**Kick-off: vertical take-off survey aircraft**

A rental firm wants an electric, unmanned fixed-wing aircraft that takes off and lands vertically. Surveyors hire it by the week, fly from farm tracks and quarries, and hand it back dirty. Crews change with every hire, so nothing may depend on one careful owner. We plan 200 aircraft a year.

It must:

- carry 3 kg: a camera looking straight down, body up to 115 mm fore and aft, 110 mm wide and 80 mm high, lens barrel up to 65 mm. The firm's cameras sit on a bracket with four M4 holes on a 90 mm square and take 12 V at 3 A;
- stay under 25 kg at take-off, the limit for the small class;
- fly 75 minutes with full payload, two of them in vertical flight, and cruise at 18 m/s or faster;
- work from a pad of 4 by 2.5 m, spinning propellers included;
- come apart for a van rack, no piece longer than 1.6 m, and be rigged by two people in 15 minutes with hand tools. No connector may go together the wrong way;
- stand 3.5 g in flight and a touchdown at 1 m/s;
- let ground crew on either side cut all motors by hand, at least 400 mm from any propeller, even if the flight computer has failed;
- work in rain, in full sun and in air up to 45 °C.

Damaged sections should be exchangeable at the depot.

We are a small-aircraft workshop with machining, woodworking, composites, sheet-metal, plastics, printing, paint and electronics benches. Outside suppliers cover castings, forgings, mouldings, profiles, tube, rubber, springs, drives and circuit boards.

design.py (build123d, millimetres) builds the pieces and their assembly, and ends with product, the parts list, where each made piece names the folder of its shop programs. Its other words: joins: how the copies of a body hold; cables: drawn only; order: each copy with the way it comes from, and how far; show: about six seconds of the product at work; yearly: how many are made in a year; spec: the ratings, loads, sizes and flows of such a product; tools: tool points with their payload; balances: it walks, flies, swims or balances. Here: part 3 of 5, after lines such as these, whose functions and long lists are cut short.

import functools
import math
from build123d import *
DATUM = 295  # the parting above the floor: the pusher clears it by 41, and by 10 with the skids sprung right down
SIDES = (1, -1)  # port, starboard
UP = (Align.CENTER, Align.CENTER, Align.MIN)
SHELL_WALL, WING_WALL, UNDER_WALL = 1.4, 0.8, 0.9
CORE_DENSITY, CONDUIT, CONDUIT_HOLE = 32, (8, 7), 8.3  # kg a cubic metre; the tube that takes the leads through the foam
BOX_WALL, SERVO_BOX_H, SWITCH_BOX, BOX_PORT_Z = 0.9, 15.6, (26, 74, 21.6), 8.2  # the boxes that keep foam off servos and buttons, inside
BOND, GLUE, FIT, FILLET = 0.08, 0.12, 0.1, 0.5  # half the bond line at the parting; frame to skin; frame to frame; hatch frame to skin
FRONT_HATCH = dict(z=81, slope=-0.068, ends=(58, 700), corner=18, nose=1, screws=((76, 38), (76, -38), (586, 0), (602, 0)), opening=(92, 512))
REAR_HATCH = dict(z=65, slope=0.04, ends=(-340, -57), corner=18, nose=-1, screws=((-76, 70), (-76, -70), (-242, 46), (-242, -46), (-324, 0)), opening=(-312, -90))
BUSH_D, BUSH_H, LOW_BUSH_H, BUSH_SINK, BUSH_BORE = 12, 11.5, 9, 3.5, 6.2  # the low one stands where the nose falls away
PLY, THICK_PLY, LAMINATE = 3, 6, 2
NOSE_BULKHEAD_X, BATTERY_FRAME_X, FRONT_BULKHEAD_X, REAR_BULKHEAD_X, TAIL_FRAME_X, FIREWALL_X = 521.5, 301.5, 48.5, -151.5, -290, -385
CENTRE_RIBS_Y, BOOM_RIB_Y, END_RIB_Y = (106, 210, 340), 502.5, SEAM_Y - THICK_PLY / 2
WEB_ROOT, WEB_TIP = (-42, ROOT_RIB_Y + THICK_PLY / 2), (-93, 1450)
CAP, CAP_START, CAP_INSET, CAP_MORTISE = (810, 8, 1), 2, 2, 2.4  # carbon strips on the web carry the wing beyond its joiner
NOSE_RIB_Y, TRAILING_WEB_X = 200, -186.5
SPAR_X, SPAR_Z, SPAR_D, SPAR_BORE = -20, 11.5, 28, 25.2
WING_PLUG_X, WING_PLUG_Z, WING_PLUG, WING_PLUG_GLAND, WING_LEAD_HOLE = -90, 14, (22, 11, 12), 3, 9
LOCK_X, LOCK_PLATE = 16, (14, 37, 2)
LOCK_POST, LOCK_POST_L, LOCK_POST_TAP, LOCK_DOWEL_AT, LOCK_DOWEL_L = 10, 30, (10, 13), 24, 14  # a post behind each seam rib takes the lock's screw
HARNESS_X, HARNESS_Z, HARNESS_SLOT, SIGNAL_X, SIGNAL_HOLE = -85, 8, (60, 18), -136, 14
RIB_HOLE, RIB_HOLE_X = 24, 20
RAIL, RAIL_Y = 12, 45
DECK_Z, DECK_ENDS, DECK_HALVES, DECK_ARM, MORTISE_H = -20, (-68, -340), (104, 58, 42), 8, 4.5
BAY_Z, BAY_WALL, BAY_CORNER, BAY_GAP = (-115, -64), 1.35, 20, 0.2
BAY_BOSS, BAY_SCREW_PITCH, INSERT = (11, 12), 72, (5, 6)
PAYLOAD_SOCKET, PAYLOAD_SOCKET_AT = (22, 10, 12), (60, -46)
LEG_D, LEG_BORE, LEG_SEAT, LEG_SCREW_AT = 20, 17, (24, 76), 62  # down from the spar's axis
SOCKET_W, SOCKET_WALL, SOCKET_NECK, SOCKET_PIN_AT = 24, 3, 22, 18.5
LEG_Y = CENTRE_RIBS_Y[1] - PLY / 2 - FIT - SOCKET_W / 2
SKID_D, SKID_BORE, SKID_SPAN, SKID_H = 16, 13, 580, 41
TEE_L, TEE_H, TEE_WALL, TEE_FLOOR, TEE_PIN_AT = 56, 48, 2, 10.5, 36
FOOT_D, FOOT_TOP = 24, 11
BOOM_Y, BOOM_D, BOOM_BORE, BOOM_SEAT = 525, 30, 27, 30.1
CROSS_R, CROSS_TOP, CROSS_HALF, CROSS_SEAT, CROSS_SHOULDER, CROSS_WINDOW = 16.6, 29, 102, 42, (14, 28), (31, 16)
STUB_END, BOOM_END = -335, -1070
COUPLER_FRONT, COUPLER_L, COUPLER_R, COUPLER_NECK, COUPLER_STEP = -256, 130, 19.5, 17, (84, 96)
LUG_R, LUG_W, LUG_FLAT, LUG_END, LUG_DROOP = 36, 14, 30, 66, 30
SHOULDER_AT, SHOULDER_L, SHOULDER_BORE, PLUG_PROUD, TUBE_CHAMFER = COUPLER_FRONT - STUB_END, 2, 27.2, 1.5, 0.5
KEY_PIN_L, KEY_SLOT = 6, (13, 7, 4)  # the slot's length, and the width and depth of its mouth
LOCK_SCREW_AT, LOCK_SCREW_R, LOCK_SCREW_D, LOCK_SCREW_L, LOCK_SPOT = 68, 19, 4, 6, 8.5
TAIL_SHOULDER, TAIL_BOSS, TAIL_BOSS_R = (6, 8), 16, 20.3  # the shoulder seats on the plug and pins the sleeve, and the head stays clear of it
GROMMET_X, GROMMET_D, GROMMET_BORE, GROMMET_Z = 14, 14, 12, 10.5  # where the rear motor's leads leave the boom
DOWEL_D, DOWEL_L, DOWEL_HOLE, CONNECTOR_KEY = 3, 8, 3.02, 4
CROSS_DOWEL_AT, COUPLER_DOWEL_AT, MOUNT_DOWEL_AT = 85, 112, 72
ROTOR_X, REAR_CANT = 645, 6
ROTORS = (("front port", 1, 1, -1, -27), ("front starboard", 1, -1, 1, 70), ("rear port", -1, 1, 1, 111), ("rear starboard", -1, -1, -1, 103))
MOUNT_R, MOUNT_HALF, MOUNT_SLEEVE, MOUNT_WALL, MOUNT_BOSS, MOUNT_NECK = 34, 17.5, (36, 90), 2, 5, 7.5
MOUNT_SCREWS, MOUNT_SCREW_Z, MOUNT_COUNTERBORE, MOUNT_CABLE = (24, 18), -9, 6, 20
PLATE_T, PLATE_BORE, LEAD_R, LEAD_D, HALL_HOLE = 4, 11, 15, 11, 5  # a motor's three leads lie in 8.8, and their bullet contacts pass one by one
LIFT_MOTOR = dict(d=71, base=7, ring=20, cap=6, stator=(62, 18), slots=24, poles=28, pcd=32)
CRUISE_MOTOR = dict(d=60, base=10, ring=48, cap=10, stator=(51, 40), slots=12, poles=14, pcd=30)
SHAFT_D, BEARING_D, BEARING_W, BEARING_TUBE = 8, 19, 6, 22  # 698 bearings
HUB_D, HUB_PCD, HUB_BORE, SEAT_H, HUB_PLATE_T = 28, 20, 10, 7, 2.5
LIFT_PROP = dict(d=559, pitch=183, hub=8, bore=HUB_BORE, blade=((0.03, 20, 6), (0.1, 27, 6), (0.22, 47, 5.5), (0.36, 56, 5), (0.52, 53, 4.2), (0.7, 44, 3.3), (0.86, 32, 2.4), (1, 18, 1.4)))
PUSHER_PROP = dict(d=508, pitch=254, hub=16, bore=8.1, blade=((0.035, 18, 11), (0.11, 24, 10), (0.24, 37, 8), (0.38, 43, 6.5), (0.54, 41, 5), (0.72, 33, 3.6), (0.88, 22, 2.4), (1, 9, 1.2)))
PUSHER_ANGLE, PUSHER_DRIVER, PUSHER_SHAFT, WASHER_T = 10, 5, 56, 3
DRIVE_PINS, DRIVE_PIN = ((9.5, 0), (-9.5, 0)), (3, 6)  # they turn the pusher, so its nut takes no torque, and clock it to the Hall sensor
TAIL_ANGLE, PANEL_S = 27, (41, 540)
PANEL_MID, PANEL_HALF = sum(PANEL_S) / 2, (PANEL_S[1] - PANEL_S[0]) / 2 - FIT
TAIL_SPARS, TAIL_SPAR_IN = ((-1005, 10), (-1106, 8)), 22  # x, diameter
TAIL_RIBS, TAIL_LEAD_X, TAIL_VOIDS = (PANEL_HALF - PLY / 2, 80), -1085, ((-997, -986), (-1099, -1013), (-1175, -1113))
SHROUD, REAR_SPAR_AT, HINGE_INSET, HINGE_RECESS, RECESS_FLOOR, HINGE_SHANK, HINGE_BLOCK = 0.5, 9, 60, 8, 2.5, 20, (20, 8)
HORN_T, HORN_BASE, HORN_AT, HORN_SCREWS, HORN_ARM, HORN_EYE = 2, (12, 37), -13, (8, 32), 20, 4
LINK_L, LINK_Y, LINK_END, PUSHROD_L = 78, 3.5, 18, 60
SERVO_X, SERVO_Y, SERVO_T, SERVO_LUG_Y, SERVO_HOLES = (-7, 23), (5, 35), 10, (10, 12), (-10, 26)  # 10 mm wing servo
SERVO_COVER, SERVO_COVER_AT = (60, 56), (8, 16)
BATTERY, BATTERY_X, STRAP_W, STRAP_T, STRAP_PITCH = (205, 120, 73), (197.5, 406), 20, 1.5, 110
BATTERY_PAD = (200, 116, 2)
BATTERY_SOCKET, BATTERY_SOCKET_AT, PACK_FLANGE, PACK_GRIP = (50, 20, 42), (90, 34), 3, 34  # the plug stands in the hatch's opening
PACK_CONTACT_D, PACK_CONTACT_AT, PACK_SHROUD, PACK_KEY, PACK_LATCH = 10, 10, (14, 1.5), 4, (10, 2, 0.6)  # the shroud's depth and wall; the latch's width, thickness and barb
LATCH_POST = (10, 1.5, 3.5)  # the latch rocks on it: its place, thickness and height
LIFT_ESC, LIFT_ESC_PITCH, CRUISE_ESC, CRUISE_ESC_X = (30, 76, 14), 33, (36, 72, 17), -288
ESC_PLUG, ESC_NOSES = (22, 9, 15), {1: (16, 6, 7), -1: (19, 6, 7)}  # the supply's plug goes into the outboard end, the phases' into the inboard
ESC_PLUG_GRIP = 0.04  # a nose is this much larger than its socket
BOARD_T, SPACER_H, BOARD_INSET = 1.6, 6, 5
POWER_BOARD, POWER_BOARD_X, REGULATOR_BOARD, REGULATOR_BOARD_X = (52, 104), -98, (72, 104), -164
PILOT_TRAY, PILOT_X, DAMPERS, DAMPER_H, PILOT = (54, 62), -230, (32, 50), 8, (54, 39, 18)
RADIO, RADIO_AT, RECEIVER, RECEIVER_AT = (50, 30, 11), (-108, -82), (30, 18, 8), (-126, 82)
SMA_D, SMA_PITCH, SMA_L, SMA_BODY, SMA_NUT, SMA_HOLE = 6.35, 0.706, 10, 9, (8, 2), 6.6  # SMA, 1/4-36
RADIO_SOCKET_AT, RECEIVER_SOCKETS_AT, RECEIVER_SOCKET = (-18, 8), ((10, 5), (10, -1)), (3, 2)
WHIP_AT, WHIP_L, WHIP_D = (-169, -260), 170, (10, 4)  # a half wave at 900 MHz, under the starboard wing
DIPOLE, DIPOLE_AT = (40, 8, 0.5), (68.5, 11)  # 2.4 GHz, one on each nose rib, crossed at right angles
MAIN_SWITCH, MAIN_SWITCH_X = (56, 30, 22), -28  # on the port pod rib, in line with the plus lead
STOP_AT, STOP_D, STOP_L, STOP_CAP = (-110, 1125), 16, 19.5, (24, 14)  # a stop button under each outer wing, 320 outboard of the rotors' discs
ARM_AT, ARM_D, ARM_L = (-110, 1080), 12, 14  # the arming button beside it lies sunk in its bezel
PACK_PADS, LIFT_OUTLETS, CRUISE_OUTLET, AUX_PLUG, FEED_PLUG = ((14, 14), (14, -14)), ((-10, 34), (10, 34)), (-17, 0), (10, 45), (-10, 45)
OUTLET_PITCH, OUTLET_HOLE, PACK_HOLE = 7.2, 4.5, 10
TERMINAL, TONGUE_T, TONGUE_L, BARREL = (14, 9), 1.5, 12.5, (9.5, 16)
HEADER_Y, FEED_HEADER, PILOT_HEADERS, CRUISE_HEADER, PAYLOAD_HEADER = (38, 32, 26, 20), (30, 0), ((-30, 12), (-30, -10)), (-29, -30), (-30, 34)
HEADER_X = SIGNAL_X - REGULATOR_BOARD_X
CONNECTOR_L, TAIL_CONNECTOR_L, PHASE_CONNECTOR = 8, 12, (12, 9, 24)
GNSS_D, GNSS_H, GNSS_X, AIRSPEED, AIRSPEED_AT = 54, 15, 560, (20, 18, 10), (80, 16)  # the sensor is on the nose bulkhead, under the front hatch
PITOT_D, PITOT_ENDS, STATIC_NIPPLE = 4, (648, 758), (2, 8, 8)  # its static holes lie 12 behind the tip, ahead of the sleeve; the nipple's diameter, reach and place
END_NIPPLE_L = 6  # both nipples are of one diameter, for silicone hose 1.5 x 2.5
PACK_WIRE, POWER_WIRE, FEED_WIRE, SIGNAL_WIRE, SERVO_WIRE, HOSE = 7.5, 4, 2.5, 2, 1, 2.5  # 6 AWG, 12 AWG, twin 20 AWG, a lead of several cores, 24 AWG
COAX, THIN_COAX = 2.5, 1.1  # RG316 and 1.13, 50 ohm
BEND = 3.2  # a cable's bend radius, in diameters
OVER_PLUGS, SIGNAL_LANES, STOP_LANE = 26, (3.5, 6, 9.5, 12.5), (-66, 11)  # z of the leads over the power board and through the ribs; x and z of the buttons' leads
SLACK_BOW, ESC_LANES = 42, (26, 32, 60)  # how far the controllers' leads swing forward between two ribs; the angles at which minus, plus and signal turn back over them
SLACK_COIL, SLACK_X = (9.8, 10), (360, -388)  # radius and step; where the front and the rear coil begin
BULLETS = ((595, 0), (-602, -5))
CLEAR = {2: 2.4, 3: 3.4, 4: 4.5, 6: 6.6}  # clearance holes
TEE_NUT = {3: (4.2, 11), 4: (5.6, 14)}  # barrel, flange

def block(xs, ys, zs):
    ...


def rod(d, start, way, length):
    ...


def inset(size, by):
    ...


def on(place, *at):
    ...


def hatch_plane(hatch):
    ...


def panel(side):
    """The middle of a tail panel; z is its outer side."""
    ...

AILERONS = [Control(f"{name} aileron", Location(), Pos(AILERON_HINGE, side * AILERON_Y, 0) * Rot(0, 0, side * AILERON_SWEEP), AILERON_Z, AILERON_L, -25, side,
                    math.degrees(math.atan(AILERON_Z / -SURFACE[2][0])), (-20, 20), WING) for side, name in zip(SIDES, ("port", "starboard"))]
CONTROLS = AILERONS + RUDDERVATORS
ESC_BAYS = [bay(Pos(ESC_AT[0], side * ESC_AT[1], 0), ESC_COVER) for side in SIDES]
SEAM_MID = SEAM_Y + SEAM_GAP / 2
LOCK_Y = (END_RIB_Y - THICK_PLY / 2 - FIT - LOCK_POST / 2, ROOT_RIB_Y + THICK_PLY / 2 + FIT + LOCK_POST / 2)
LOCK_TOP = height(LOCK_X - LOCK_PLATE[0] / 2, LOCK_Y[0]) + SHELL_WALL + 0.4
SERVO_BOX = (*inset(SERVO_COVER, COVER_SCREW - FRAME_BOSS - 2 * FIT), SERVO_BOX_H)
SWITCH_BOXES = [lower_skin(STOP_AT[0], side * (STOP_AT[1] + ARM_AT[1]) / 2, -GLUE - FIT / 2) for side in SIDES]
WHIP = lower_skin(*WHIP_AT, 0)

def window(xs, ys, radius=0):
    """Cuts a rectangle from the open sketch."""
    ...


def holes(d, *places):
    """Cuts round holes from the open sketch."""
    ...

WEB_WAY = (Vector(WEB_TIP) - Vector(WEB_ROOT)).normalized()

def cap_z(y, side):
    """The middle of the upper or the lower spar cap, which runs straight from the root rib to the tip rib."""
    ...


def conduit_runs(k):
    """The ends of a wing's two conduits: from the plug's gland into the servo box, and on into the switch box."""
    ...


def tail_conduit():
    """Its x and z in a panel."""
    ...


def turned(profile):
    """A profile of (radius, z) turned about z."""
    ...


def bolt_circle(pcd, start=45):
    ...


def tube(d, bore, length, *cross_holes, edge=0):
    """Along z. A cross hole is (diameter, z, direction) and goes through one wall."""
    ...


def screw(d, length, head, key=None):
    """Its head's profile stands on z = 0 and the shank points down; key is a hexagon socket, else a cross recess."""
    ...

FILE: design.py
def button_screw(d, length):
    r, key = {3: (2.85, 2), 4: (3.8, 2.5), 6: (5.25, 4)}[d]
    return screw(d, length, [(d / 2, 0), (r, 0), (r, 0.12 * d), (0.75 * r, 0.4 * d), (0.45 * r, 0.55 * d)], key)


def tapping_screw(d, length):
    r, h = {2.2: (2.1, 1.8), 2.9: (2.75, 2.4)}[d]
    return screw(d, length, [(d / 2, 0), (r, 0), (r, 0.55 * h), (0.65 * r, h)])


def sunk_screw(length, r, key=None):
    return screw(3, length, [(1.5, 1.5 - r), (r, 0)], key)


def make_lock_screw():
    r, tip = LOCK_SCREW_D / 2, -LOCK_SCREW_L
    body = turned([(0, tip), (r - 0.3, tip), (r, tip + 0.3), (r, 0), (4, 0), (4, 3), (7.5, 4), (7.5, 8.5), (7, 9), (0, 9)])
    with BuildPart() as part:
        add(body)
        with BuildSketch(Plane.XY.offset(3)):
            with PolarLocations(7.9, 14):
                Circle(0.9)
        extrude(amount=6, mode=Mode.SUBTRACT)
    return part.part


def tee_nut(d, length):
    """Its flange bears on z = 0 from below."""
    barrel, flange = (size / 2 for size in TEE_NUT[d])
    return turned([(d / 2, -1), (flange, -1), (flange, 0), (barrel, 0), (barrel, length), (d / 2, length)])


def make_payload_insert():
    return turned([(2, 0), (2, -INSERT[1]), (INSERT[0] / 2, -INSERT[1]), (INSERT[0] / 2, 0)])


def make_tail_screw():
    """Its shoulder bears on z = 0."""
    r, length = TAIL_SHOULDER[0] / 2, TAIL_SHOULDER[1]
    return screw(4, 6, [(2, 0), (r, 0), (r, length), (4.5, length), (4.5, length + 2.6), (4.1, length + 3)], 3)


def nut(d, flats, thick, collar=()):
    """It stands on z = 0; a locking nut has the profile of its collar above."""
    crown = [turned([(d / 2, thick), *collar, (d / 2, collar[-1][1])])] if collar else []
    with BuildPart() as part:
        with BuildSketch():
            RegularPolygon(flats / 2, 6, major_radius=False)
            holes(d, (0, 0))
        extrude(amount=thick)
        for ring in crown:
            add(ring)
    return part.part


def dowel(d, length):
    r, edge = d / 2, d / 10
    return turned([(0, 0), (r - edge, 0), (r, edge), (r, length - edge), (r - edge, length), (0, length)])


def make_boom_grommet():
    """About the boom's axis, which is x."""
    bush = tube(GROMMET_D, GROMMET_BORE, BOOM_D / 2 - GROMMET_Z)
    with BuildPart() as grommet:
        add(Pos(0, 0, GROMMET_Z) * bush)
        add(rod(BOOM_D - 2 * FIT, (-20, 0, 0), (1, 0, 0), 40), mode=Mode.INTERSECT)
    return grommet.part


def make_skid_tee():
    """The skid lies along x and the leg stands on z."""
    with BuildPart() as tee:
        add(rod(SKID_D + 2 * TEE_WALL, (-TEE_L / 2, 0, 0), (1, 0, 0), TEE_L))
        Cylinder(LEG_D / 2 + TEE_WALL, TEE_H, align=UP)
        add(rod(SKID_D + FIT, (-TEE_L / 2, 0, 0), (1, 0, 0), TEE_L), mode=Mode.SUBTRACT)
        add(rod(LEG_D + FIT, (0, 0, TEE_FLOOR), (0, 0, 1), TEE_H), mode=Mode.SUBTRACT)
        add(rod(DOWEL_HOLE, (0, 0, TEE_PIN_AT), (-1, 0, 0), LEG_D), mode=Mode.SUBTRACT)
    return tee.part


def make_foot():
    """Its sole is z = 0, and the skid passes through it along x."""
    r, top = FOOT_D / 2, SKID_H + FOOT_TOP
    body = turned([(r - 5, 0), (r - 1, 0), (r, 1), (r - 2.5, SKID_H / 2), (r, SKID_H - 8), (r, top - 4), (r - 4, top), (0, top), (0, SKID_H / 2), (r - 8, SKID_H / 2)])
    with BuildPart() as foot:
        add(body)
        add(rod(SKID_D + FIT / 2, (-FOOT_D, 0, SKID_H), (1, 0, 0), 2 * FOOT_D), mode=Mode.SUBTRACT)
    return foot.part


def make_damper():
    return turned([(0, -4), (1.5, -4), (1.5, 0), (4, 0), (3.4, DAMPER_H / 2), (4, DAMPER_H), (1.5, DAMPER_H), (1.5, 3), (0, 3)])


# ================================================================ Bought: motors and propellers
def motor_top(motor):
    return motor["base"] + motor["ring"] + motor["cap"]


def bearing_heights(motor):
    return 1.5, motor["base"] + motor["ring"] - BEARING_W


def motor_base(motor):
    """The flange with its bearing tube."""
    r, face, tube_r, seat = motor["d"] / 2 - 0.5, motor["base"] - 0.5, BEARING_TUBE / 2, BEARING_D / 2
    low, high = bearing_heights(motor)
    body = turned([(seat, 0), (r - 2, 0), (r, 2), (r, face), (tube_r, face), (tube_r, high + BEARING_W), (seat, high + BEARING_W), (seat, high),
                   (seat - 1.2, high), (seat - 1.2, low + BEARING_W), (seat, low + BEARING_W)])
    with BuildPart() as base:
        add(body)
        with BuildSketch():
            with Locations(bolt_circle(motor["pcd"])):
                Circle(2)
            with PolarLocations(r - 7.5, 8, 22.5):
                SlotOverall(9, 5, rotation=90)
        extrude(amount=face, mode=Mode.SUBTRACT)
    return base.part


def motor_stator(motor):
    """The toothed core with its coils."""
    (d, stack), teeth = motor["stator"], motor["slots"]
    pitch, middle = math.pi * d / teeth, motor["base"] + motor["ring"] / 2
    with BuildPart() as stator:
        with BuildSketch(Plane.XY.offset(middle)):
            Circle(d / 2)
            holes(BEARING_TUBE, (0, 0))
            with PolarLocations(d / 2, teeth, 180 / teeth):
                Rectangle(0.3 * d, 1, mode=Mode.SUBTRACT)
        extrude(amount=stack / 2, both=True)
        with BuildSketch(Plane.XY.offset(middle)):
            with PolarLocations(0.41 * d, teeth):
                Rectangle(0.12 * d, 0.55 * pitch)
        extrude(amount=stack / 2 + 1.2, both=True)
    return stator.part


def motor_ring(motor):
    """The steel ring with its magnets."""
    gap = motor["stator"][0] / 2 + 0.4
    with BuildPart() as ring:
        with BuildSketch(Plane.XY.offset(motor["base"])):
            Circle(motor["d"] / 2)
            holes(2 * gap + 4, (0, 0))
            with PolarLocations(gap + 1.2, motor["poles"]):
                Rectangle(2.4, 1.6 * math.pi * gap / motor["poles"])
        extrude(amount=motor["ring"])
    return ring.part


def motor_bell(motor, nose):
    """The vented cap with the shaft; nose is its profile above the cap."""
    r, top, shaft = motor["d"] / 2, motor_top(motor), SHAFT_D / 2 - 0.01
    rim = top - motor["cap"]
    body = turned([(0, -0.5), (shaft, -0.5), (shaft, 0.55), (3.5, 0.55), (3.5, 1.5), (shaft, 1.5), (shaft, rim), (5.2, rim), (5.2, rim + 0.5), (HUB_D / 2, rim + 0.5),
                   (HUB_D / 2, top - 2.5), (r - 5, top - 3.5), (r - 2, rim), (r, rim), (r, rim + 2), (r - 4, top - 1), (HUB_D / 2, top), *((q, top + z) for q, z in nose)])
    with BuildPart() as bell:
        add(body)
        with BuildSketch(Plane.XY.offset(rim + 1)):
            with PolarLocations((r + HUB_D / 2 - 3) / 2, 6):
                SlotOverall(0.42 * r, 0.27 * r, rotation=90)
        extrude(amount=motor["cap"], mode=Mode.SUBTRACT)
        if motor is LIFT_MOTOR:
            add([rod(3, (x, y, rim), (0, 0, 1), motor["cap"]) for x, y in bolt_circle(HUB_PCD)], mode=Mode.SUBTRACT)
        else:
            add([rod(DRIVE_PIN[0], (x, y, top), (0, 0, 1), PUSHER_DRIVER + DRIVE_PIN[1]) for x, y in DRIVE_PINS])
    return bell.part


SPIGOT = SEAT_H + LIFT_PROP["hub"] + 1.5
LIFT_NOSE = [(HUB_BORE / 2 - 0.03, 0), (HUB_BORE / 2 - 0.03, SPIGOT - 0.5), (HUB_BORE / 2 - 0.5, SPIGOT), (0, SPIGOT)]
CRUISE_NOSE = [(HUB_D / 2, PUSHER_DRIVER), (SHAFT_D / 2, PUSHER_DRIVER), (SHAFT_D / 2, PUSHER_SHAFT - 0.8), (SHAFT_D / 2 - 0.8, PUSHER_SHAFT), (0, PUSHER_SHAFT)]


def make_motor_bearing():
    r, q, w = BEARING_D / 2, SHAFT_D / 2, BEARING_W
    return turned([(q, 0), (q + 1.3, 0), (q + 1.3, 0.4), (r - 1.3, 0.4), (r - 1.3, 0), (r, 0), (r, w), (r - 1.3, w), (r - 1.3, w - 0.4), (q + 1.3, w - 0.4), (q + 1.3, w), (q, w)])


def make_shaft_clip():
    with BuildPart() as clip:
        with BuildSketch(Plane.XY.offset(0.6)):
            Circle(7)
            holes(7, (0, 0))
            window((0, 8), (-2.9, 2.9))
        extrude(amount=0.9)
    return clip.part


def blade_section(prop, hand, share, chord, thick):
    r = share * prop["d"] / 2
    twist = math.degrees(math.atan(prop["pitch"] / (2 * math.pi * r))) * min(max((share - 0.04) / 0.18, 0), 1)
    foil = [(0.6, 0.02), (0.3, 0.33), (-0.05, 0.5), (-0.3, 0.38), (-0.4, 0), (-0.3, -0.36), (-0.05, -0.42), (0.3, -0.24), (0.6, -0.06)]
    middle = 0.1 * max(1 - share / 0.2, 0)
    points = [Vector(r, hand * (middle - u) * chord, v * thick).rotate(Axis.X, hand * twist) + Vector(0, 0, prop["hub"] / 2) for u, v in foil]
    return Wire([Edge.make_spline(points, parameters=list(range(len(points)))), Edge.make_line(points[-1], points[0])])


def propeller(prop, hand):
    """Two blades along x; it pulls toward +z when it turns with its hand about z."""
    blade = Solid.make_loft([blade_section(prop, hand, *row) for row in prop["blade"]])
    with BuildPart() as part:
        Cylinder(HUB_D / 2, prop["hub"], align=UP)
        add([blade, blade.rotate(Axis.Z, 180)])
        Hole(prop["bore"] / 2)
        with Locations(*bolt_circle(HUB_PCD) if prop is LIFT_PROP else DRIVE_PINS):
            Hole(1.6 if prop is LIFT_PROP else (DRIVE_PIN[0] + FIT) / 2)
    return part.part

# ================================================================ Bought: servos, links and hinges
def make_servo_case():
    """Its output is on the y axis."""
    with BuildPart() as case:
        add(block(SERVO_X, SERVO_Y, (-SERVO_T / 2, SERVO_T / 2)))
        add(block((SERVO_X[0] - 7, SERVO_X[1] + 7), SERVO_LUG_Y, (-SERVO_T / 2, SERVO_T / 2)))
        add([rod(CLEAR[2], (x, 0, 0), (0, 1, 0), SERVO_Y[1]) for x in SERVO_HOLES], mode=Mode.SUBTRACT)
        add(rod(6, (0, 0, 0), (0, 1, 0), SERVO_Y[0] + 6), mode=Mode.SUBTRACT)
    return case.part


def make_servo_arm():
    with BuildPart() as arm:
        with BuildSketch(Plane.XZ):
            with BuildLine():
                CenterArc((0, 0), 4, 0, 360)
                CenterArc((0, -HORN_ARM), 3, 0, 360)
            make_hull()
            holes(2, (0, -HORN_ARM))
        extrude(amount=HORN_T / 2, both=True)
        add(rod(8, (0, 0, 0), (0, 1, 0), SERVO_Y[0] - 0.1))
        add(rod(5.94, (0, 0, 0), (0, 1, 0), SERVO_Y[0] + 5.9))
    return arm.part


BALL_HALF = LINK_Y - HORN_T / 2


def make_link_socket():
    with BuildPart() as socket:
        Cylinder(4, 2.6)
        add(rod(4.6, (3.2, 0, 0), (1, 0, 0), LINK_END - 3.2))
        Sphere(2.45, mode=Mode.SUBTRACT)
        add(rod(3, (7, 0, 0), (1, 0, 0), LINK_END), mode=Mode.SUBTRACT)
    return socket.part


def make_link_ball():
    with BuildPart() as ball:
        Sphere(2.4)
        Cylinder(1.7, 2 * BALL_HALF)
        Hole(1.05)
    return ball.part


def make_hinge_fork():
    """The half of a pin hinge that is bonded in the spar; its pin is on the y axis."""
    with BuildPart() as fork:
        add(rod(4.4, (0, -2.2, 0), (0, 1, 0), 4.4))
        add(rod(3, (0, 0, 0), (1, 0, 0), REAR_SPAR_AT + 6))
        add(rod(4.8, (0, -0.9, 0), (0, 1, 0), 1.8), mode=Mode.SUBTRACT)
        add(rod(1.4, (0, -1, 0), (0, 1, 0), 2))
    return fork.part


def make_hinge_tongue():
    with BuildPart() as tongue:
        add(rod(4.4, (0, -0.8, 0), (0, 1, 0), 1.6))
        add(block((-4, 0), (-0.8, 0.8), (-1.1, 1.1)))
        add(rod(3, (-2.6, 0, 0), (-1, 0, 0), HINGE_SHANK - 2.6))
        add(rod(1.46, (0, -1, 0), (0, 1, 0), 2), mode=Mode.SUBTRACT)
    return tongue.part


# ================================================================ Bought: equipment
def casing(size, radius=2):
    with BuildPart() as part:
        with BuildSketch():
            RectangleRounded(size[0], size[1], radius)
        extrude(amount=size[2])
        chamfer(part.faces().sort_by(Axis.Z)[-1].edges(), radius / 3)
    return part.part


def make_stop_button():
    """A mushroom button; its bezel bears on z = 0 from below."""
    r, cap, tall = STOP_D / 2, STOP_CAP[0] / 2, STOP_CAP[1]
    return turned([(0, -tall), (cap - 4, 0.5 - tall), (cap, 3 - tall), (cap, 7 - tall), (r - 1, 7 - tall), (r - 1, -2), (r + 1.5, -2), (r + 2, 0), (r, 0), (r, STOP_L), (0, STOP_L)])


def make_arming_switch():
    """Its button lies sunk in the bezel, which bears on z = 0 from below."""
    r = ARM_D / 2
    return turned([(0, -1.5), (r - 1, -1.5), (r - 1, -2.5), (r + 0.5, -2.5), (r + 1.5, 0), (r, 0), (r, ARM_L), (0, ARM_L)])


def make_telemetry_radio():
    case = casing(RADIO)
    with BuildPart() as radio:
        add(case)
        add(rod(SMA_D, (*RADIO_SOCKET_AT, RADIO[2]), ABOVE, SMA_L - 2))
    return radio.part


def make_receiver():
    case, (d, tall) = casing(RECEIVER), RECEIVER_SOCKET
    with BuildPart() as receiver:
        add(case)
        add([rod(d, (x, y, RECEIVER[2]), ABOVE, tall) for x, y in RECEIVER_SOCKETS_AT])
    return receiver.part


def make_antenna_socket():
    """Its body bears on z = 0 from above, and the cable leaves it along y."""
    with BuildPart() as socket:
        Box(SMA_BODY, SMA_BODY, SMA_BODY, align=UP)
        add(rod(SMA_D, (0, 0, 0), BELOW, SMA_L))
    return socket.part


def make_telemetry_antenna():
    """Its threaded mouth is z = 0."""
    (base, tip), r, deep = (d / 2 for d in WHIP_D), SMA_D / 2, SMA_L - SHELL_WALL - SMA_NUT[1]
    return turned([(0, -WHIP_L), (tip - 1, -WHIP_L), (tip, 1 - WHIP_L), (base - 2, -30), (base, -22), (base, 0), (r, 0), (r, -deep), (0, -deep)])


def make_receiver_antenna():
    with BuildPart() as dipole:
        Box(*DIPOLE, align=UP)
    return dipole.part


def controller_nose(end, grow=0.0):
    """A plug's nose behind z = 0; two cut corners are its key."""
    wide, thick, deep = ESC_NOSES[end]
    with BuildPart() as nose:
        with BuildSketch() as section:
            Rectangle(wide + grow, thick + grow)
            chamfer(section.vertices().group_by(Axis.Y)[-1], 2)
        extrude(amount=-deep)
    return nose.part


def controller_socket(end):
    return facing((0, end * LIFT_ESC[1] / 2, LIFT_ESC[2] / 2), (0, end, 0), (-end, 0, 0))


def make_lift_controller():
    case, sockets = casing(LIFT_ESC), [controller_socket(end) * controller_nose(end) for end in SIDES]
    with BuildPart() as controller:
        add(case)
        add(sockets, mode=Mode.SUBTRACT)
    return controller.part


def controller_plug(end):
    grip, nose = casing(ESC_PLUG), controller_nose(end, ESC_PLUG_GRIP)
    with BuildPart() as plug:
        add([grip, nose])
    return plug.part


def make_pitot_tube():
    """The total pressure leaves by the nipple at its end, the static pressure by the one at its side."""
    (d, reach, at), length = STATIC_NIPPLE, PITOT_ENDS[1] - PITOT_ENDS[0]
    stem = turned([(0.5, 0), (d / 2, 0), (d / 2, END_NIPPLE_L), (PITOT_D / 2, END_NIPPLE_L), (PITOT_D / 2, length), (1, length), (1, at), (0.5, at)])
    with BuildPart() as pitot:
        add(stem)
        add(rod(d, (0, 1.2, at), (0, 1, 0), reach - 1.2))
        add(rod(1, (0, 1.4, at), (0, 1, 0), reach), mode=Mode.SUBTRACT)
    return pitot.part


def make_main_terminal():
    with BuildPart() as terminal:
        Box(TERMINAL[0], TERMINAL[0], TERMINAL[1], align=UP)
        add(rod(PACK_HOLE - FIT, (0, 0, 0), (0, 0, -1), BOARD_T + 1))
        Hole(3)
    return terminal.part


def make_cable_lug():
    """A ring tongue about z, with its barrel upright on -x."""
    with BuildPart() as lug:
        with BuildSketch():
            with Locations((-TONGUE_L / 2, 0)):
                SlotCenterToCenter(TONGUE_L, TERMINAL[0] - 2)
            holes(CLEAR[6], (0, 0))
        extrude(amount=TONGUE_T)
        with Locations((-TONGUE_L, 0, TONGUE_T)):
            Cylinder(BARREL[0] / 2, BARREL[1], align=UP)
        with Locations((-TONGUE_L, 0, TONGUE_T + BARREL[1])):
            Hole(PACK_WIRE / 2, BARREL[1] - 2)
    return lug.part


def make_gnss():
    r = GNSS_D / 2
    return turned([(0, 0), (r, 0), (r, GNSS_H - 6), (r - 6, GNSS_H - 1), (0, GNSS_H)])


def make_strap():
    """Round a pack, through the tray and under its rails."""
    half, top, under = BATTERY[1] / 2, BATTERY_PAD[2] + BATTERY[2], -LAMINATE - RAIL
    side = [(half, top), (half, -LAMINATE - 1), (RAIL_Y + RAIL / 2, under)]
    with BuildPart() as strap:
        with BuildSketch(Plane.YZ):
            inside = Polygon(*side[::-1], *[(-y, z) for y, z in side], align=None)
            offset(amount=STRAP_T)
            add(inside, mode=Mode.SUBTRACT)
        extrude(amount=STRAP_W / 2, both=True)
    return strap.part


def connector(shell, contacts, d, male):
    """Half of a keyed connector: it lies behind z = 0, and its pins stand forward or its sockets open there."""
    with BuildPart() as half:
        add(shell)
        add([rod(d, (x, y, 0), (0, 0, 1 if male else -1), 6 if male else 7) for x, y in contacts], mode=Mode.ADD if male else Mode.SUBTRACT)
    return half.part


def flat_connector(size, contacts, d, male):
    return connector(block((-size[0] / 2, size[0] / 2), (-size[1] / 2, size[1] / 2), (-size[2], 0)), contacts, d, male)


def pack_nose(gap):
    """The plug's nose in section, x upward: the two cut corners are its key."""
    with BuildSketch() as nose:
        Rectangle(*inset(BATTERY_SOCKET[:0:-1], PACK_SHROUD[1] + gap))
        chamfer(nose.vertices().group_by(Axis.X)[0], PACK_KEY)
    return nose.sketch


PACK_CONTACTS = [(side * PACK_CONTACT_AT, 0) for side in SIDES]


def make_pack_socket():
    """On the aircraft: its mouth is z = 0, and its pins stand back inside the shroud."""
    (length, wide, tall), depth, nose = BATTERY_SOCKET, PACK_SHROUD[0], pack_nose(0)
    with BuildPart() as socket:
        Box(tall, wide, length, align=(Align.CENTER, Align.CENTER, Align.MAX))
        with Locations((0, 0, PLY + 1 - length)):  # it lies on the bulkhead
            Box(tall + 2 * PACK_FLANGE, wide + 2 * PACK_FLANGE, PACK_FLANGE, align=UP)
        extrude(nose, -depth, mode=Mode.SUBTRACT)
        add([rod(PACK_CONTACT_D, (x, y, -depth), (0, 0, 1), depth - 3) for x, y in PACK_CONTACTS])
        add(block((tall / 2, tall / 2 + PACK_LATCH[2]), (-PACK_LATCH[0] / 2, PACK_LATCH[0] / 2), (-5, -2)))  # the latch's ridge
    return socket.part


def make_pack_plug():
    """On a pack's leads: its live contacts lie sunk in the nose. A latch on top drops behind the socket's ridge; the thumb that grips the plug
    presses the latch's tail down by 1.5, which lifts the barb by 1.1."""
    (_, wide, tall), (width, thick, barb), (post, post_t, post_h), nose = BATTERY_SOCKET, PACK_LATCH, LATCH_POST, pack_nose(FIT)
    grip, top = PACK_GRIP, tall / 2
    under, tail = top + barb + FIT, top + post_h
    with BuildPart() as plug:
        with Locations((0, 0, FIT)):
            Box(tall, wide, grip - FIT, align=UP)
        extrude(Pos(0, 0, FIT) * nose, -PACK_SHROUD[0])
        add([rod(PACK_CONTACT_D + FIT, (x, y, 0), (0, 0, -1), PACK_SHROUD[0]) for x, y in PACK_CONTACTS], mode=Mode.SUBTRACT)
        with BuildSketch(Plane.XZ):
            Polygon((top, post + post_t), (top, post), (tail, post), (under, -1), (under, -5.1), (top + FIT, -5.1), (top + FIT, -6), (under + 0.3, -8), (under + thick, -8), (under + thick, -1),
                    (tail + thick, post), (tail + thick, grip - 6), (tail + thick + 1.5, grip - 2), (tail + thick + 1.5, grip), (tail, grip), (tail, post + post_t), align=None)
        extrude(amount=width / 2, both=True)
    return plug.part


def wing_connector(male):
    """The plug's shroud stands round its pins and seals in the socket's groove; a gland in its back takes the conduit."""
    contacts, play = [(1.75 * k, 1.5 if k % 2 == male else -1.5) for k in range(-4, 5)], 0 if male else FIT
    plain = flat_connector(WING_PLUG, contacts, 1, male)
    with BuildPart() as half:
        add(plain)
        with BuildSketch():
            RectangleRounded(*inset(WING_PLUG, 1.2 - play), 2 + play)
            RectangleRounded(*inset(WING_PLUG, 2 + play), 1.2 - play, mode=Mode.SUBTRACT)
        extrude(amount=6 if male else -7, mode=Mode.ADD if male else Mode.SUBTRACT)
        if male:
            add(rod(CONDUIT_HOLE + FIT, (0, 0, -WING_PLUG[2]), ABOVE, WING_PLUG_GLAND), mode=Mode.SUBTRACT)
    return half.part


def boom_connector(male):
    """Its key, on +x, lies in a notch in the tube's end. The plug stands out of its tube, into the coupler's shoulder."""
    contacts = [(7 * math.cos(math.radians(120 * k)), 7 * math.sin(math.radians(120 * k))) for k in range(3)]
    key = rod(CONNECTOR_KEY, (0, 0, 0), (1, 0, 0), BOOM_D / 2 - 0.4) & block((0, 20), (-5, 5), (-5, 0))
    return connector(rod(BOOM_BORE - 0.2, (0, 0, 0), (0, 0, -1), CONNECTOR_L) + Pos(0, 0, -PLUG_PROUD * male) * key, contacts, 3.5, male)


# ================================================================ Places, in aircraft axes
WORLD = Pos(0, 0, DATUM)
FORE, AFT, PORT, STARBOARD, ABOVE, BELOW = (1, 0, 0), (-1, 0, 0), (0, 1, 0), (0, -1, 0), (0, 0, 1), (0, 0, -1)


def facing(at, z_dir, x_dir=None):
    return Plane(at, x_dir=x_dir, z_dir=z_dir).location


def copies(part, places):
    return [WORLD * place * part for place in places]


def across(x):
    return facing((x, 0, 0), FORE, PORT)


def ribs(y):
    return [facing((0, side * y, 0), STARBOARD, FORE) for side in SIDES]


def on_booms(x, z_dir=FORE, x_dir=BELOW):
    return [facing((x, side * BOOM_Y, 0), z_dir, x_dir) for side in SIDES]


def upright(origin, way):
    """For a web that runs outboard, on each side."""
    return [facing((origin[0], side * origin[1], 0), (side * way[1], -way[0], 0), (way[0], side * way[1], 0)) for side in SIDES]


def spanwise(x):
    return upright((x, 0), (0, 1))


def cap_places():
    """On the front face of each wing's web: the upper cap, then the lower."""
    places = []
    for web, wing in zip(upright(WEB_ROOT, tuple(WEB_WAY)), SIDES):
        for side in SIDES:
            root = cap_z(WEB_ROOT[1], side)
            slope = math.degrees(math.atan(cap_z(WEB_ROOT[1] + WEB_WAY.Y, side) - root))
            places.append(web * Pos(0, root, wing * (PLY + CAP[2] + FIT) / 2) * Rot(0, 0, slope) * Pos(CAP_START + CAP[0] / 2, 0, 0))
    return places


def spread(frames, places, z=0, turn=Location()):
    return [frame * Pos(x, y, z) * turn for frame in frames for x, y in places]


def boom_tube(ends, *cross_holes):
    """A length of boom and its two places. A cross hole is (diameter, x, direction) in aircraft axes."""
    return tube(BOOM_D, BOOM_BORE, ends[1] - ends[0], *((d, x - ends[0], (-to[2], to[1], 0)) for d, x, to in cross_holes), edge=TUBE_CHAMFER), on_booms(ends[0])


def make_boom_stub():
    """The port one; its aft end is z = 0. The lock screw's hole is inboard, and the key pin's slot outboard. The starboard one is its mirror image."""
    plain, _ = boom_tube((STUB_END, STUB_START), BOOM_DOWEL_HOLES[1], (LOCK_SCREW_D + 0.3, COUPLER_FRONT - LOCK_SCREW_AT, STARBOARD), (CONNECTOR_KEY + FIT, STUB_END, ABOVE))
    (length, mouth, flare), wide = KEY_SLOT, DOWEL_D + FIT
    with BuildPart() as stub:
        add(plain)
        with BuildSketch(Plane.XZ):
            SlotOverall(2 * length, wide, rotation=90)
            Polygon((-mouth / 2, 0), (mouth / 2, 0), (wide / 2, flare), (-wide / 2, flare), align=None)
        extrude(amount=-BOOM_D, mode=Mode.SUBTRACT)
    return stub.part


def conduit(runs):
    """A length of it and its places; each run is its two ends."""
    return tube(*CONDUIT, math.dist(*runs[0])), [facing(start, end - start) for start, end in runs]


def dowels(x, y, z, direction, reach):
    """On both sides, put in from `direction` until their ends lie `reach` from the tube's axis."""
    return [facing(Vector(x, side * y, z) + Vector(direction) * reach, -Vector(direction)) for side in SIDES]


def make_leg():
    bolt = [(4 + FIT, SPAR_Z - LEG_SCREW_AT - LEG_ENDS[0], to) for to in (PORT, STARBOARD)]
    return tube(LEG_D, LEG_BORE, LEG_ENDS[1] - LEG_ENDS[0], *bolt, (DOWEL_D + FIT, SKID_Z + TEE_PIN_AT - LEG_ENDS[0], AFT))


def tail_spar(x, d):
    return tube(d, d - 2, 2 * TAIL_SPAR_HALF), [place * facing((x, -TAIL_SPAR_HALF, 0), PORT, FORE) for place in PANELS]


HATCHES = (FRONT_HATCH, REAR_HATCH)
CAPS = cap_places()
HATCH_SCREWS = [hatch_plane(hatch) * Pos(x, y, 0) for hatch in HATCHES for x, y in hatch["screws"]]
LOW_BUSH = len(FRONT_HATCH["screws"]) - 1  # the foremost
BUSH_HEIGHTS = [LOW_BUSH_H if k == LOW_BUSH else BUSH_H for k in range(len(HATCH_SCREWS))]
PANELS = [panel(side) for side in SIDES]
SLEEVES = [Pos(0, side * BOOM_Y, 0) * Rot(-side * TAIL_ANGLE, 0, 0) for side in SIDES]
COUPLERS = [facing((COUPLER_FRONT, side * BOOM_Y, 0), AFT, Vector(0, -side, 0).rotate(Axis.X, side * LUG_DROOP)) for side in SIDES]
MOUNTS = [Pos(fore * ROTOR_X, side * BOOM_Y, 0) * (Rot(0, 0, 180) if fore > 0 else Rot(-side * REAR_CANT, 0, 0)) for _, fore, side, _, _ in ROTORS]
CLAMPS = [mount * facing((way * MOUNT_SCREWS[0], 0, 0), (side, 0, 0), (0, side, 0)) for mount, side in zip(MOUNTS[2:], SIDES) for way in SIDES]
MOTORS = [mount * Pos(0, 0, MOUNT_HALF + PLATE_T) for mount in MOUNTS]
BELLS = [motor * Rot(0, 0, row[4]) for motor, row in zip(MOTORS, ROTORS)]
HUBS = [bell * Pos(0, 0, motor_top(LIFT_MOTOR)) for bell in BELLS]
RED_HUBS, DARK_HUBS = ([hub for hub, row in zip(HUBS, ROTORS) if row[3] == hand] for hand in (-1, 1))
HUB_TOP = SEAT_H + LIFT_PROP["hub"]
FIREWALL = facing((FIREWALL_X - THICK_PLY / 2, 0, 0), AFT, BELOW)
CRUISE = FIREWALL * Pos(0, 0, PLATE_T)
PUSHER_SEAT = CRUISE * Pos(0, 0, motor_top(CRUISE_MOTOR) + PUSHER_DRIVER)
PUSHER = facing(PUSHER_SEAT.position - Vector(PUSHER_PROP["hub"], 0, 0), FORE, Vector(PORT).rotate(Axis.X, PUSHER_ANGLE))
CRUISE_BELL = facing(CRUISE.position, AFT, Plane(PUSHER).x_dir)
DECK = Pos(0, 0, DECK_Z)
BOARD_TOP = DECK_Z + SPACER_H + BOARD_T
LINK_ENDS = [end for control in CONTROLS for end in control.link_ends]
COVERS = {hand: [control for control in CONTROLS if control.hand == hand] for hand in SIDES}
FRONT_BOOM = (SPAR_X + CROSS_SEAT + FIT, ROTOR_X - MOUNT_SLEEVE[0] - 0.5 - FIT)
STUB_START, REAR_BOOM_START = SPAR_X - CROSS_SEAT - FIT, STUB_END - SHOULDER_L
TAIL_SPAR_HALF = PANEL_HALF + TAIL_SPAR_IN
TAIL_CONDUITS = [[on(frame, x, end * y, z) for y in (SERVO_BOX[1] / 2 - 0.5, PANEL_HALF)] for x, z in [tail_conduit()] for frame in PANELS for end in SIDES]
PACK_MOUTH = FRONT_BULKHEAD_X - PLY / 2 - 1 + BATTERY_SOCKET[0]
PACK_CONNECTORS = [facing((PACK_MOUTH, side * BATTERY_SOCKET_AT[0], BATTERY_SOCKET_AT[1]), FORE, ABOVE) for side in SIDES]
MAIN_SWITCH_SEAT = facing((MAIN_SWITCH_X, CENTRE_RIBS_Y[0] - PLY / 2, BATTERY_SOCKET_AT[1] + PACK_CONTACT_AT - 1), STARBOARD, FORE)
LIFT_ESCS = [frame * Pos(k * LIFT_ESC_PITCH / 2, 0, 0) * Rot(0, 0, 90 - 90 * side) for frame, side in zip(ESC_BAYS, SIDES) for k in (-1, 1)]  # the aft one drives the rear motor
DIPOLES = [facing((DIPOLE_AT[0], side * (NOSE_RIB_Y - PLY / 2), DIPOLE_AT[1]), (0, -side, 0), (1, 0, side)) for side in SIDES]
WHIP_NUT = WHIP * Pos(0, 0, -SHELL_WALL - SMA_NUT[1])
TERMINALS = [Pos(POWER_BOARD_X + x, y, BOARD_TOP) for x, y in PACK_PADS]
SENSOR = facing((NOSE_BULKHEAD_X - PLY / 2, *AIRSPEED_AT), AFT, PORT)
PAYLOAD_PLUG = facing((REAR_BULKHEAD_X + PLY / 2, *PAYLOAD_SOCKET_AT), FORE, PORT)
BAY_FLOOR = Pos(0, 0, BAY_Z[0])
SKID_Z, SKID_L = SKID_H - DATUM, SKID_SPAN + FOOT_D
LEG_ENDS = (SKID_Z + TEE_FLOOR, SPAR_Z - LEG_SEAT[0])
LEG_BOLTS = [facing((SPAR_X, side * LEG_Y, SPAR_Z - LEG_SCREW_AT), (0, side, 0), FORE) for side in SIDES]
# x of the dowels in the front and the rear seat of the cross, the front mount, the coupler and the aft saddle
DOWELS_X = (SPAR_X + CROSS_DOWEL_AT, SPAR_X - CROSS_DOWEL_AT, ROTOR_X - MOUNT_DOWEL_AT, COUPLER_FRONT - COUPLER_DOWEL_AT, -ROTOR_X - MOUNT_SCREWS[0])
DOWELS_FROM = (ABOVE, ABOVE, BELOW, BELOW, ABOVE)
BOOM_DOWEL_HOLES = [(DOWEL_D + FIT, x, direction) for x, direction in zip(DOWELS_X, DOWELS_FROM)]
TUBE_DOWELS = [*(place for x, direction in zip(DOWELS_X, DOWELS_FROM) for place in dowels(x, BOOM_Y, 0, direction, CROSS_R)),
               *dowels(SPAR_X, LEG_Y, SKID_Z + TEE_PIN_AT, AFT, LEG_D / 2 + TEE_WALL - 0.2),
               *(facing((SPAR_X, side * (CENTRE_RIBS_Y[1] + PLY / 2), SPAR_Z - SOCKET_PIN_AT), (0, -side, 0)) for side in SIDES)]
CROSS_GROMMETS = [facing((SPAR_X + end * CROSS_WINDOW[0], side * (BOOM_RIB_Y - PLY / 2), 0), (0, side, 0), FORE) for side in SIDES for end in SIDES]
KEY_PINS = [facing((COUPLER_FRONT - LOCK_SCREW_AT, side * (BOOM_Y + COUPLER_R), 0), (0, -side, 0)) for side in SIDES]
LOCK_POSTS = [Pos(LOCK_X, side * y, LOCK_TOP) for side in SIDES for y in LOCK_Y]
POST_DOWELS = [facing((LOCK_X, side * (y - to * LOCK_POST / 2), LOCK_TOP - LOCK_DOWEL_AT), (0, side * to, 0)) for side in SIDES for y, to in zip(LOCK_Y, SIDES)]


# ================================================================ Harness
def point(place, *at):
    return [round(v, 3) for v in (WORLD * place * Pos(*at or (0, 0, 0))).position]


def way(place, direction):
    return [round(v, 5) for v in (place * Pos(direction)).position - place.position]


def laid(radius, route):
    """The ends of the straight runs of a route with bent corners: each a point, the heading, and a direction across it that doesn't twist."""
    route = [Vector(p) for p in route]
    runs = [b - a for a, b in zip(route, route[1:])]
    wish = [0, *(radius * math.tan(math.radians(a.get_angle(b)) / 2) for a, b in zip(runs, runs[1:])), 0]
    share = [min(1, run.length / (wish[k] + wish[k + 1] + 1e-9)) for k, run in enumerate(runs)]
    cut = [0, *(wish[k] * min(share[k - 1], share[k]) for k in range(1, len(runs))), 0]
    before = runs[0].normalized()
    normal, marks = Plane((0, 0, 0), z_dir=before).x_dir, []
    for k, run in enumerate(runs):
        heading = run.normalized()
        normal -= (before + heading) * (normal.dot(heading) / (1 + before.dot(heading)))
        ends, before = (route[k] + heading * cut[k], route[k + 1] - heading * cut[k + 1]), heading
        marks += [(p, heading, normal) for p in ends[:1 + ((ends[1] - ends[0]).length > 0.5)]]
    return marks


def drawn(d, colour, marks):
    return {"d": d, "finish": f"{colour} rubber", "through": [["frame", point(Pos(p)), [round(v, 5) for v in heading]] for p, heading, *_ in marks]}


def cable(d, colour, *route):
    return drawn(d, colour, laid(BEND * d, route))


def signal(*route):
    return cable(SIGNAL_WIRE, "black", *route)


def wires(d, colours, route):
    """A few wires side by side."""
    r = 0.51 * d / math.sin(math.pi / len(colours))
    marks, turns = laid(BEND * d + r, route), [math.tau * k / len(colours) for k in range(len(colours))]
    return [drawn(d, colour, [(p + (normal * math.cos(turn) + heading.cross(normal) * math.sin(turn)) * r, heading) for p, heading, normal in marks])
            for colour, turn in zip(colours, turns)]


def servo_lead(*route):
    return wires(SERVO_WIRE, ("white", "red", "black"), route)


def stop_lead(*route):
    """A pair for each of the button's two contacts."""
    return wires(SERVO_WIRE, ("yellow", "black", "orange", "blue"), route)


def arming_lead(*route):
    return wires(SERVO_WIRE, ("green", "black"), route)


def phases(*route):
    return wires(POWER_WIRE, ("black",) * 3, route)


def coil(x, heading, boom):
    """Three loose turns in a boom: 60 of slack, to draw the motor's contacts or the boom's plug out of the tube."""
    r, step = SLACK_COIL
    return [(x + heading * step * k, boom + r * math.sin(math.radians(60 * k)), -r * math.cos(math.radians(60 * k))) for k in range(19)]


def pad(board_x, at, z=BOARD_TOP):
    return board_x + at[0], at[1], z


def lifted(start, z, *between_ends):
    """Up from a board, along at one height, and down to the last place."""
    *middle, end = between_ends
    return start, *((p[0], p[1], z) for p in (start, *middle, end)), end


def pack_leads():
    """Both packs have plus on the upper contact. The link joins the port pack's minus to the starboard pack's plus, so they may be swapped."""
    back, front, (y, z) = PACK_MOUTH - BATTERY_SOCKET[0], PACK_MOUTH + PACK_GRIP, BATTERY_SOCKET_AT
    wall, upper, lower, (rear_x, front_x) = BATTERY[1] / 2, z + PACK_CONTACT_AT, z - PACK_CONTACT_AT, BATTERY_X
    plus, minus = (on(terminal, -TONGUE_L, 0, TERMINAL[1] + TONGUE_T + BARREL[1]) for terminal in TERMINALS)
    switch_in, switch_out = (MAIN_SWITCH_X + end * MAIN_SWITCH[0] / 2 for end in SIDES)
    leads = [cable(PACK_WIRE, "black", (back, y, lower), (back - 27, y, lower), (back - 27, -y, upper), (back, -y, upper)),
             cable(PACK_WIRE, "red", (back, y, upper), (switch_in, y, upper)),
             cable(PACK_WIRE, "red", (switch_out, y, upper), (plus.X, y, upper), (plus.X, plus.Y, upper), plus),
             cable(PACK_WIRE, "black", (back, -y, lower), (back - 12, -y, lower), (SPAR_X, -y, upper - 4), (minus.X, -y, upper - 4), (minus.X, minus.Y, upper - 4), minus)]
    for pole, colour in zip(SIDES, ("red", "black")):
        contact, outlet = z + pole * PACK_CONTACT_AT, pole * PACK_CONTACT_AT - 14
        leads += [cable(PACK_WIRE, colour, (rear_x, wall, outlet), (rear_x, wall + 28, outlet), (front + 24, y, contact), (front, y, contact)),
                  cable(PACK_WIRE, colour, (front_x, -wall, outlet), (front_x, -wall - 32, outlet), (BATTERY_FRAME_X + 30, -wall - 9, outlet), (BATTERY_FRAME_X - 30, -wall - 9, outlet),
                        (front + 24, -y, contact), (front, -y, contact))]
    return leads


def controller_leads(side, outlets, bay_frame, front_mount):
    """Every lead passes over its controller and turns back into the far end. These loops let the cover hang 45 under the wing, where fingers reach all four plugs."""
    boom, reach, axis = side * BOOM_Y, LIFT_ESC[1] / 2 + ESC_PLUG[2], LIFT_ESC[2] / 2
    fore_window, aft_window = (SPAR_X + k * CROSS_WINDOW[0] for k in SIDES)
    fillet_rib, centre_rib = CENTRE_RIBS_Y[1:]

    def loop(k, end, u, z, radius, angle):
        """From over a controller into the plug at one of its ends; angle: from aft, over the top."""
        turn = [(2 * radius * -math.cos(math.radians(angle)), 2 * radius * math.sin(math.radians(angle))), (0, 0)]
        return [on(bay_frame, (k - 0.5) * LIFT_ESC_PITCH + u + turn[n][0], end * side * (reach + out), z + turn[n][1]) for n, out in ((0, -10), (0, radius), (1, radius), (1, 0))]

    def bowed(lane, z):
        """Loose between two ribs, and through the outer one."""
        x = HARNESS_X - 26 + 4 * lane
        return (x + SLACK_BOW + 2 * lane, side * (fillet_rib + centre_rib) / 2, z), (x, side * (centre_rib - 12), 11.5), (x, side * (centre_rib + 28), 11.5)

    leads, bend = [], BEND * POWER_WIRE
    for k, poles in enumerate(outlets):
        for pole, (colour, at) in enumerate(zip(("black", "red"), poles)):
            start = pad(POWER_BOARD_X, at)
            leads.append(cable(POWER_WIRE, colour, start, (*start[:2], OVER_PLUGS), (start[0], side * 66, OVER_PLUGS), (start[0], side * 92, HARNESS_Z), (start[0], side * (fillet_rib + 10), HARNESS_Z),
                               *bowed(3 * k + 1.25 * pole, 4), *loop(k, 1, 8 * pole - 4, axis, bend, ESC_LANES[pole])))
        leads.append(signal(*from_header(side, k, fillet_rib + 8), *bowed(3 * k + 2.15, 17), *loop(k, 1, 0, axis + 3, BEND * SIGNAL_WIRE, ESC_LANES[2])))
    bend += 0.59 * POWER_WIRE
    rear, front = (loop(k, -1, 0, axis, bend, 148)[::-1] for k in (0, 1))
    return leads + [
        *phases(*rear, (aft_window - 5, side * 450, 13), (aft_window, side * 486, -1.8), (aft_window, boom + 3 * side, -1.8), (-150, boom, -2), (STUB_END + CONNECTOR_L, boom, -2)),
        *phases(*front, (front[-1].X, side * 400, front[-1].Z), (SPAR_X - 22, side * 428, 1), (SPAR_X - 8, side * 448, -7), (SPAR_X + 6, side * 460, -7), (SPAR_X + 19, side * 472, 1),
                (fore_window, side * 488, 0), (fore_window, boom + 3 * side, 0), (100, boom, 0), (SLACK_X[0] - 30, boom, 0), *coil(SLACK_X[0], 1, boom), (DOWELS_X[2] - 8, boom, 0),
                on(front_mount, LEAD_R, 0, 0), on(front_mount, LEAD_R, 0, MOUNT_HALF + PLATE_T))]


def from_header(side, k, y):
    """Up from the regulator board, and out through the ribs as far as y."""
    start = pad(REGULATOR_BOARD_X, (HEADER_X, side * HEADER_Y[k]))
    return start, (*start[:2], SIGNAL_LANES[k]), (SIGNAL_X, side * y, SIGNAL_LANES[k])


def into_servo(control):
    """From the box's port, a loop over the servo lets its cover come down far enough to pull the plug."""
    x, y, z = SERVO_X[0] - SERVO_COVER_AT[0], SERVO_Y[1] - 7 - SERVO_COVER_AT[1], SERVO_T + 1.5
    return [on(control.cover, u, control.hand * v, w) for u, v, w in ((20, -14, z), (20, -4, z), (x - 11, -4, z), (x - 11, y, SERVO_T / 2), (x, y, SERVO_T / 2))]

def wing_leads(k):
    """The aileron's lead and the two buttons': to the wing's socket, and on from its plug through the conduits."""
    side, aileron, box, (first, second) = SIDES[k], AILERONS[k], SWITCH_BOXES[k], conduit_runs(k)
    fillet_rib, centre_rib = CENTRE_RIBS_Y[1:]
    port, over = SERVO_BOX[1] / 2 - 6, SERVO_T + 4

    def to_socket(n):
        lane, z, x, edge = SIGNAL_X - 6 + 3.5 * n, 13.5 - 3 * n, WING_PLUG_X + 2.8 * (n - 1), side * (BOOM_RIB_Y - 7)
        return ((lane, side * (centre_rib + 40), z), (lane, edge, z), (x - 14, edge, z), (x, edge, WING_PLUG_Z + 5), (x, side * (BOOM_Y + 7), WING_PLUG_Z + 5),
                (x, side * (BOOM_Y + 17), WING_PLUG_Z), (x, side * (SEAM_MID - FIT - WING_PLUG[2]), WING_PLUG_Z))

    def from_switch(n):
        start, (x, z), hole = on(MAIN_SWITCH_SEAT, -MAIN_SWITCH[0] / 2, 4 * n - 15, 9 - 3 * side), STOP_LANE, (SIGNAL_X + 3.6, 15 - 3 * n)
        x -= 4 * (n - 1)
        return (start, (x, start.Y, start.Z), (x, start.Y, z), (x, side * (CENTRE_RIBS_Y[0] + 12), z), (x - 14, side * 135, 18 - 3 * n), (hole[0] + 12, side * 180, 18 - 3 * n),
                (hole[0], side * (fillet_rib - 12), hole[1]), (hole[0], side * (centre_rib + 8), hole[1]))

    def inside(run, n):
        """The three leads lie side by side in a conduit."""
        return [end + Vector(0, 0, 1.7).rotate(Axis.Y, 120 * (n + 1)) for end in run]

    def to_button(n, *end):
        """It ends in a loop that lets its button be plugged on outside the skin."""
        u = 3.4 * (n - 1.5)
        across_box = [on(aileron.cover, u, side * v, z) for v, z in ((-port, BOX_PORT_Z + 1), (-14, over), (18, over), (port + 3, BOX_PORT_Z + 1))]
        return *inside(first, n), *across_box, *inside(second, n), *(on(box, x, side * y, z) for x, y, z in end)

    arm, stop = ((at[1] - abs(box.position.Y)) for at in (ARM_AT, STOP_AT))
    return [*servo_lead(*from_header(side, 2, centre_rib + 8), *to_socket(0)), *stop_lead(*from_switch(1), *to_socket(1)), *arming_lead(*from_switch(2), *to_socket(2)),
            *servo_lead(*inside(first, 0), on(aileron.cover, 2, -side * port, BOX_PORT_Z - 1), *into_servo(aileron)),
            *stop_lead(*to_button(1, (-1.5, arm - 10, 7), (-10, arm - 5, 7), (-10, stop - 10, 7), (-10, stop - 10, 18), (-10, arm + 10, 18), (0, arm + 10, 18), (0, stop - STOP_D / 2, 18))),
            *arming_lead(*to_button(2, (1.5, arm - 10, 10), (10, arm - 5, 10), (10, arm + 24, 10), (0, arm + 24, 10), (0, arm + ARM_D / 2, 10)))]


def boom_leads(side, rear_mount, sleeve, frame, ruddervator):
    """The rear motor's phases from the boom's plug, and the ruddervator's lead."""
    boom, (bullets, low), (lead_x, lead_z) = side * BOOM_Y, BULLETS[1], tail_conduit()
    aft_window, rear, edge = SPAR_X - CROSS_WINDOW[0], REAR_BOOM_START + PLUG_PROUD - CONNECTOR_L, side * (BOOM_RIB_Y - 7)
    port = side * (SERVO_BOX[1] / 2 - 7)
    return [
        *phases((rear, boom, -2), (DOWELS_X[3] - 4, boom, -2), *coil(SLACK_X[1], -1, boom), (bullets + 18, boom, low), (GROMMET_X - ROTOR_X, boom, low), on(rear_mount, LEAD_R, 0, MOUNT_HALF + PLATE_T)),
        *servo_lead(*from_header(side, 3, CENTRE_RIBS_Y[2] + 8), (SIGNAL_X - 10, side * (CENTRE_RIBS_Y[2] + 24), SIGNAL_LANES[3]), (SIGNAL_X - 10, edge, 3.5), (aft_window, edge, 4.8), (aft_window, boom, 4.8),
                    (-150, boom, 6), (STUB_END + CONNECTOR_L, boom, 6)),
        *servo_lead((rear, boom, 6), (SLACK_X[1] + 16, boom, 6), (SLACK_X[1], boom, 0), (bullets + 40, boom, 0), (bullets + 16, boom + 8, 4), (-900, boom + 8, 0), (-1000, boom, 0),
                    (BOOM_END + TAIL_CONNECTOR_L, boom, 0)),
        *servo_lead((BOOM_END, boom, 0), (BOOM_END - 30, boom, -4), (BOOM_END - 115, boom, -4), (BOOM_END - 115, boom, 4), on(sleeve, TAIL_LEAD_X, 0, 0),  # slack to plug it in
                    on(sleeve, TAIL_LEAD_X, -side * 24, 0), on(sleeve, lead_x, -side * 34, lead_z), on(frame, lead_x, port, lead_z), *into_servo(ruddervator))]


def antenna_leads():
    """From the radio to the whip's socket, and from the receiver through the pod ribs and the front bulkhead to its two dipoles."""
    radio, socket = on(DECK * Pos(RADIO_AT), *RADIO_SOCKET_AT, RADIO[2] + SMA_L - 2), on(WHIP, 0, SMA_BODY / 2, SMA_BODY / 2)
    leads = [cable(COAX, "tan", radio, (radio.X, radio.Y, 8), (WHIP_AT[0], -86, 8), (WHIP_AT[0], -180, -1.5), (WHIP_AT[0], -225, -1.5), socket)]
    for side, at, dipole in zip(SIDES, RECEIVER_SOCKETS_AT, DIPOLES):
        start, end = on(DECK * Pos(RECEIVER_AT), *at, RECEIVER[2] + RECEIVER_SOCKET[1]), on(dipole, 0, 0, DIPOLE[2])
        leads.append(cable(THIN_COAX, "grey", start, (start.X, start.Y, -5), (SPAR_X + 14, start.Y, -5), (RIB_HOLE_X, start.Y, SPAR_Z - 4), (RIB_HOLE_X, side * 160, SPAR_Z - 4), (end.X, side * 180, end.Z), end))
    return leads
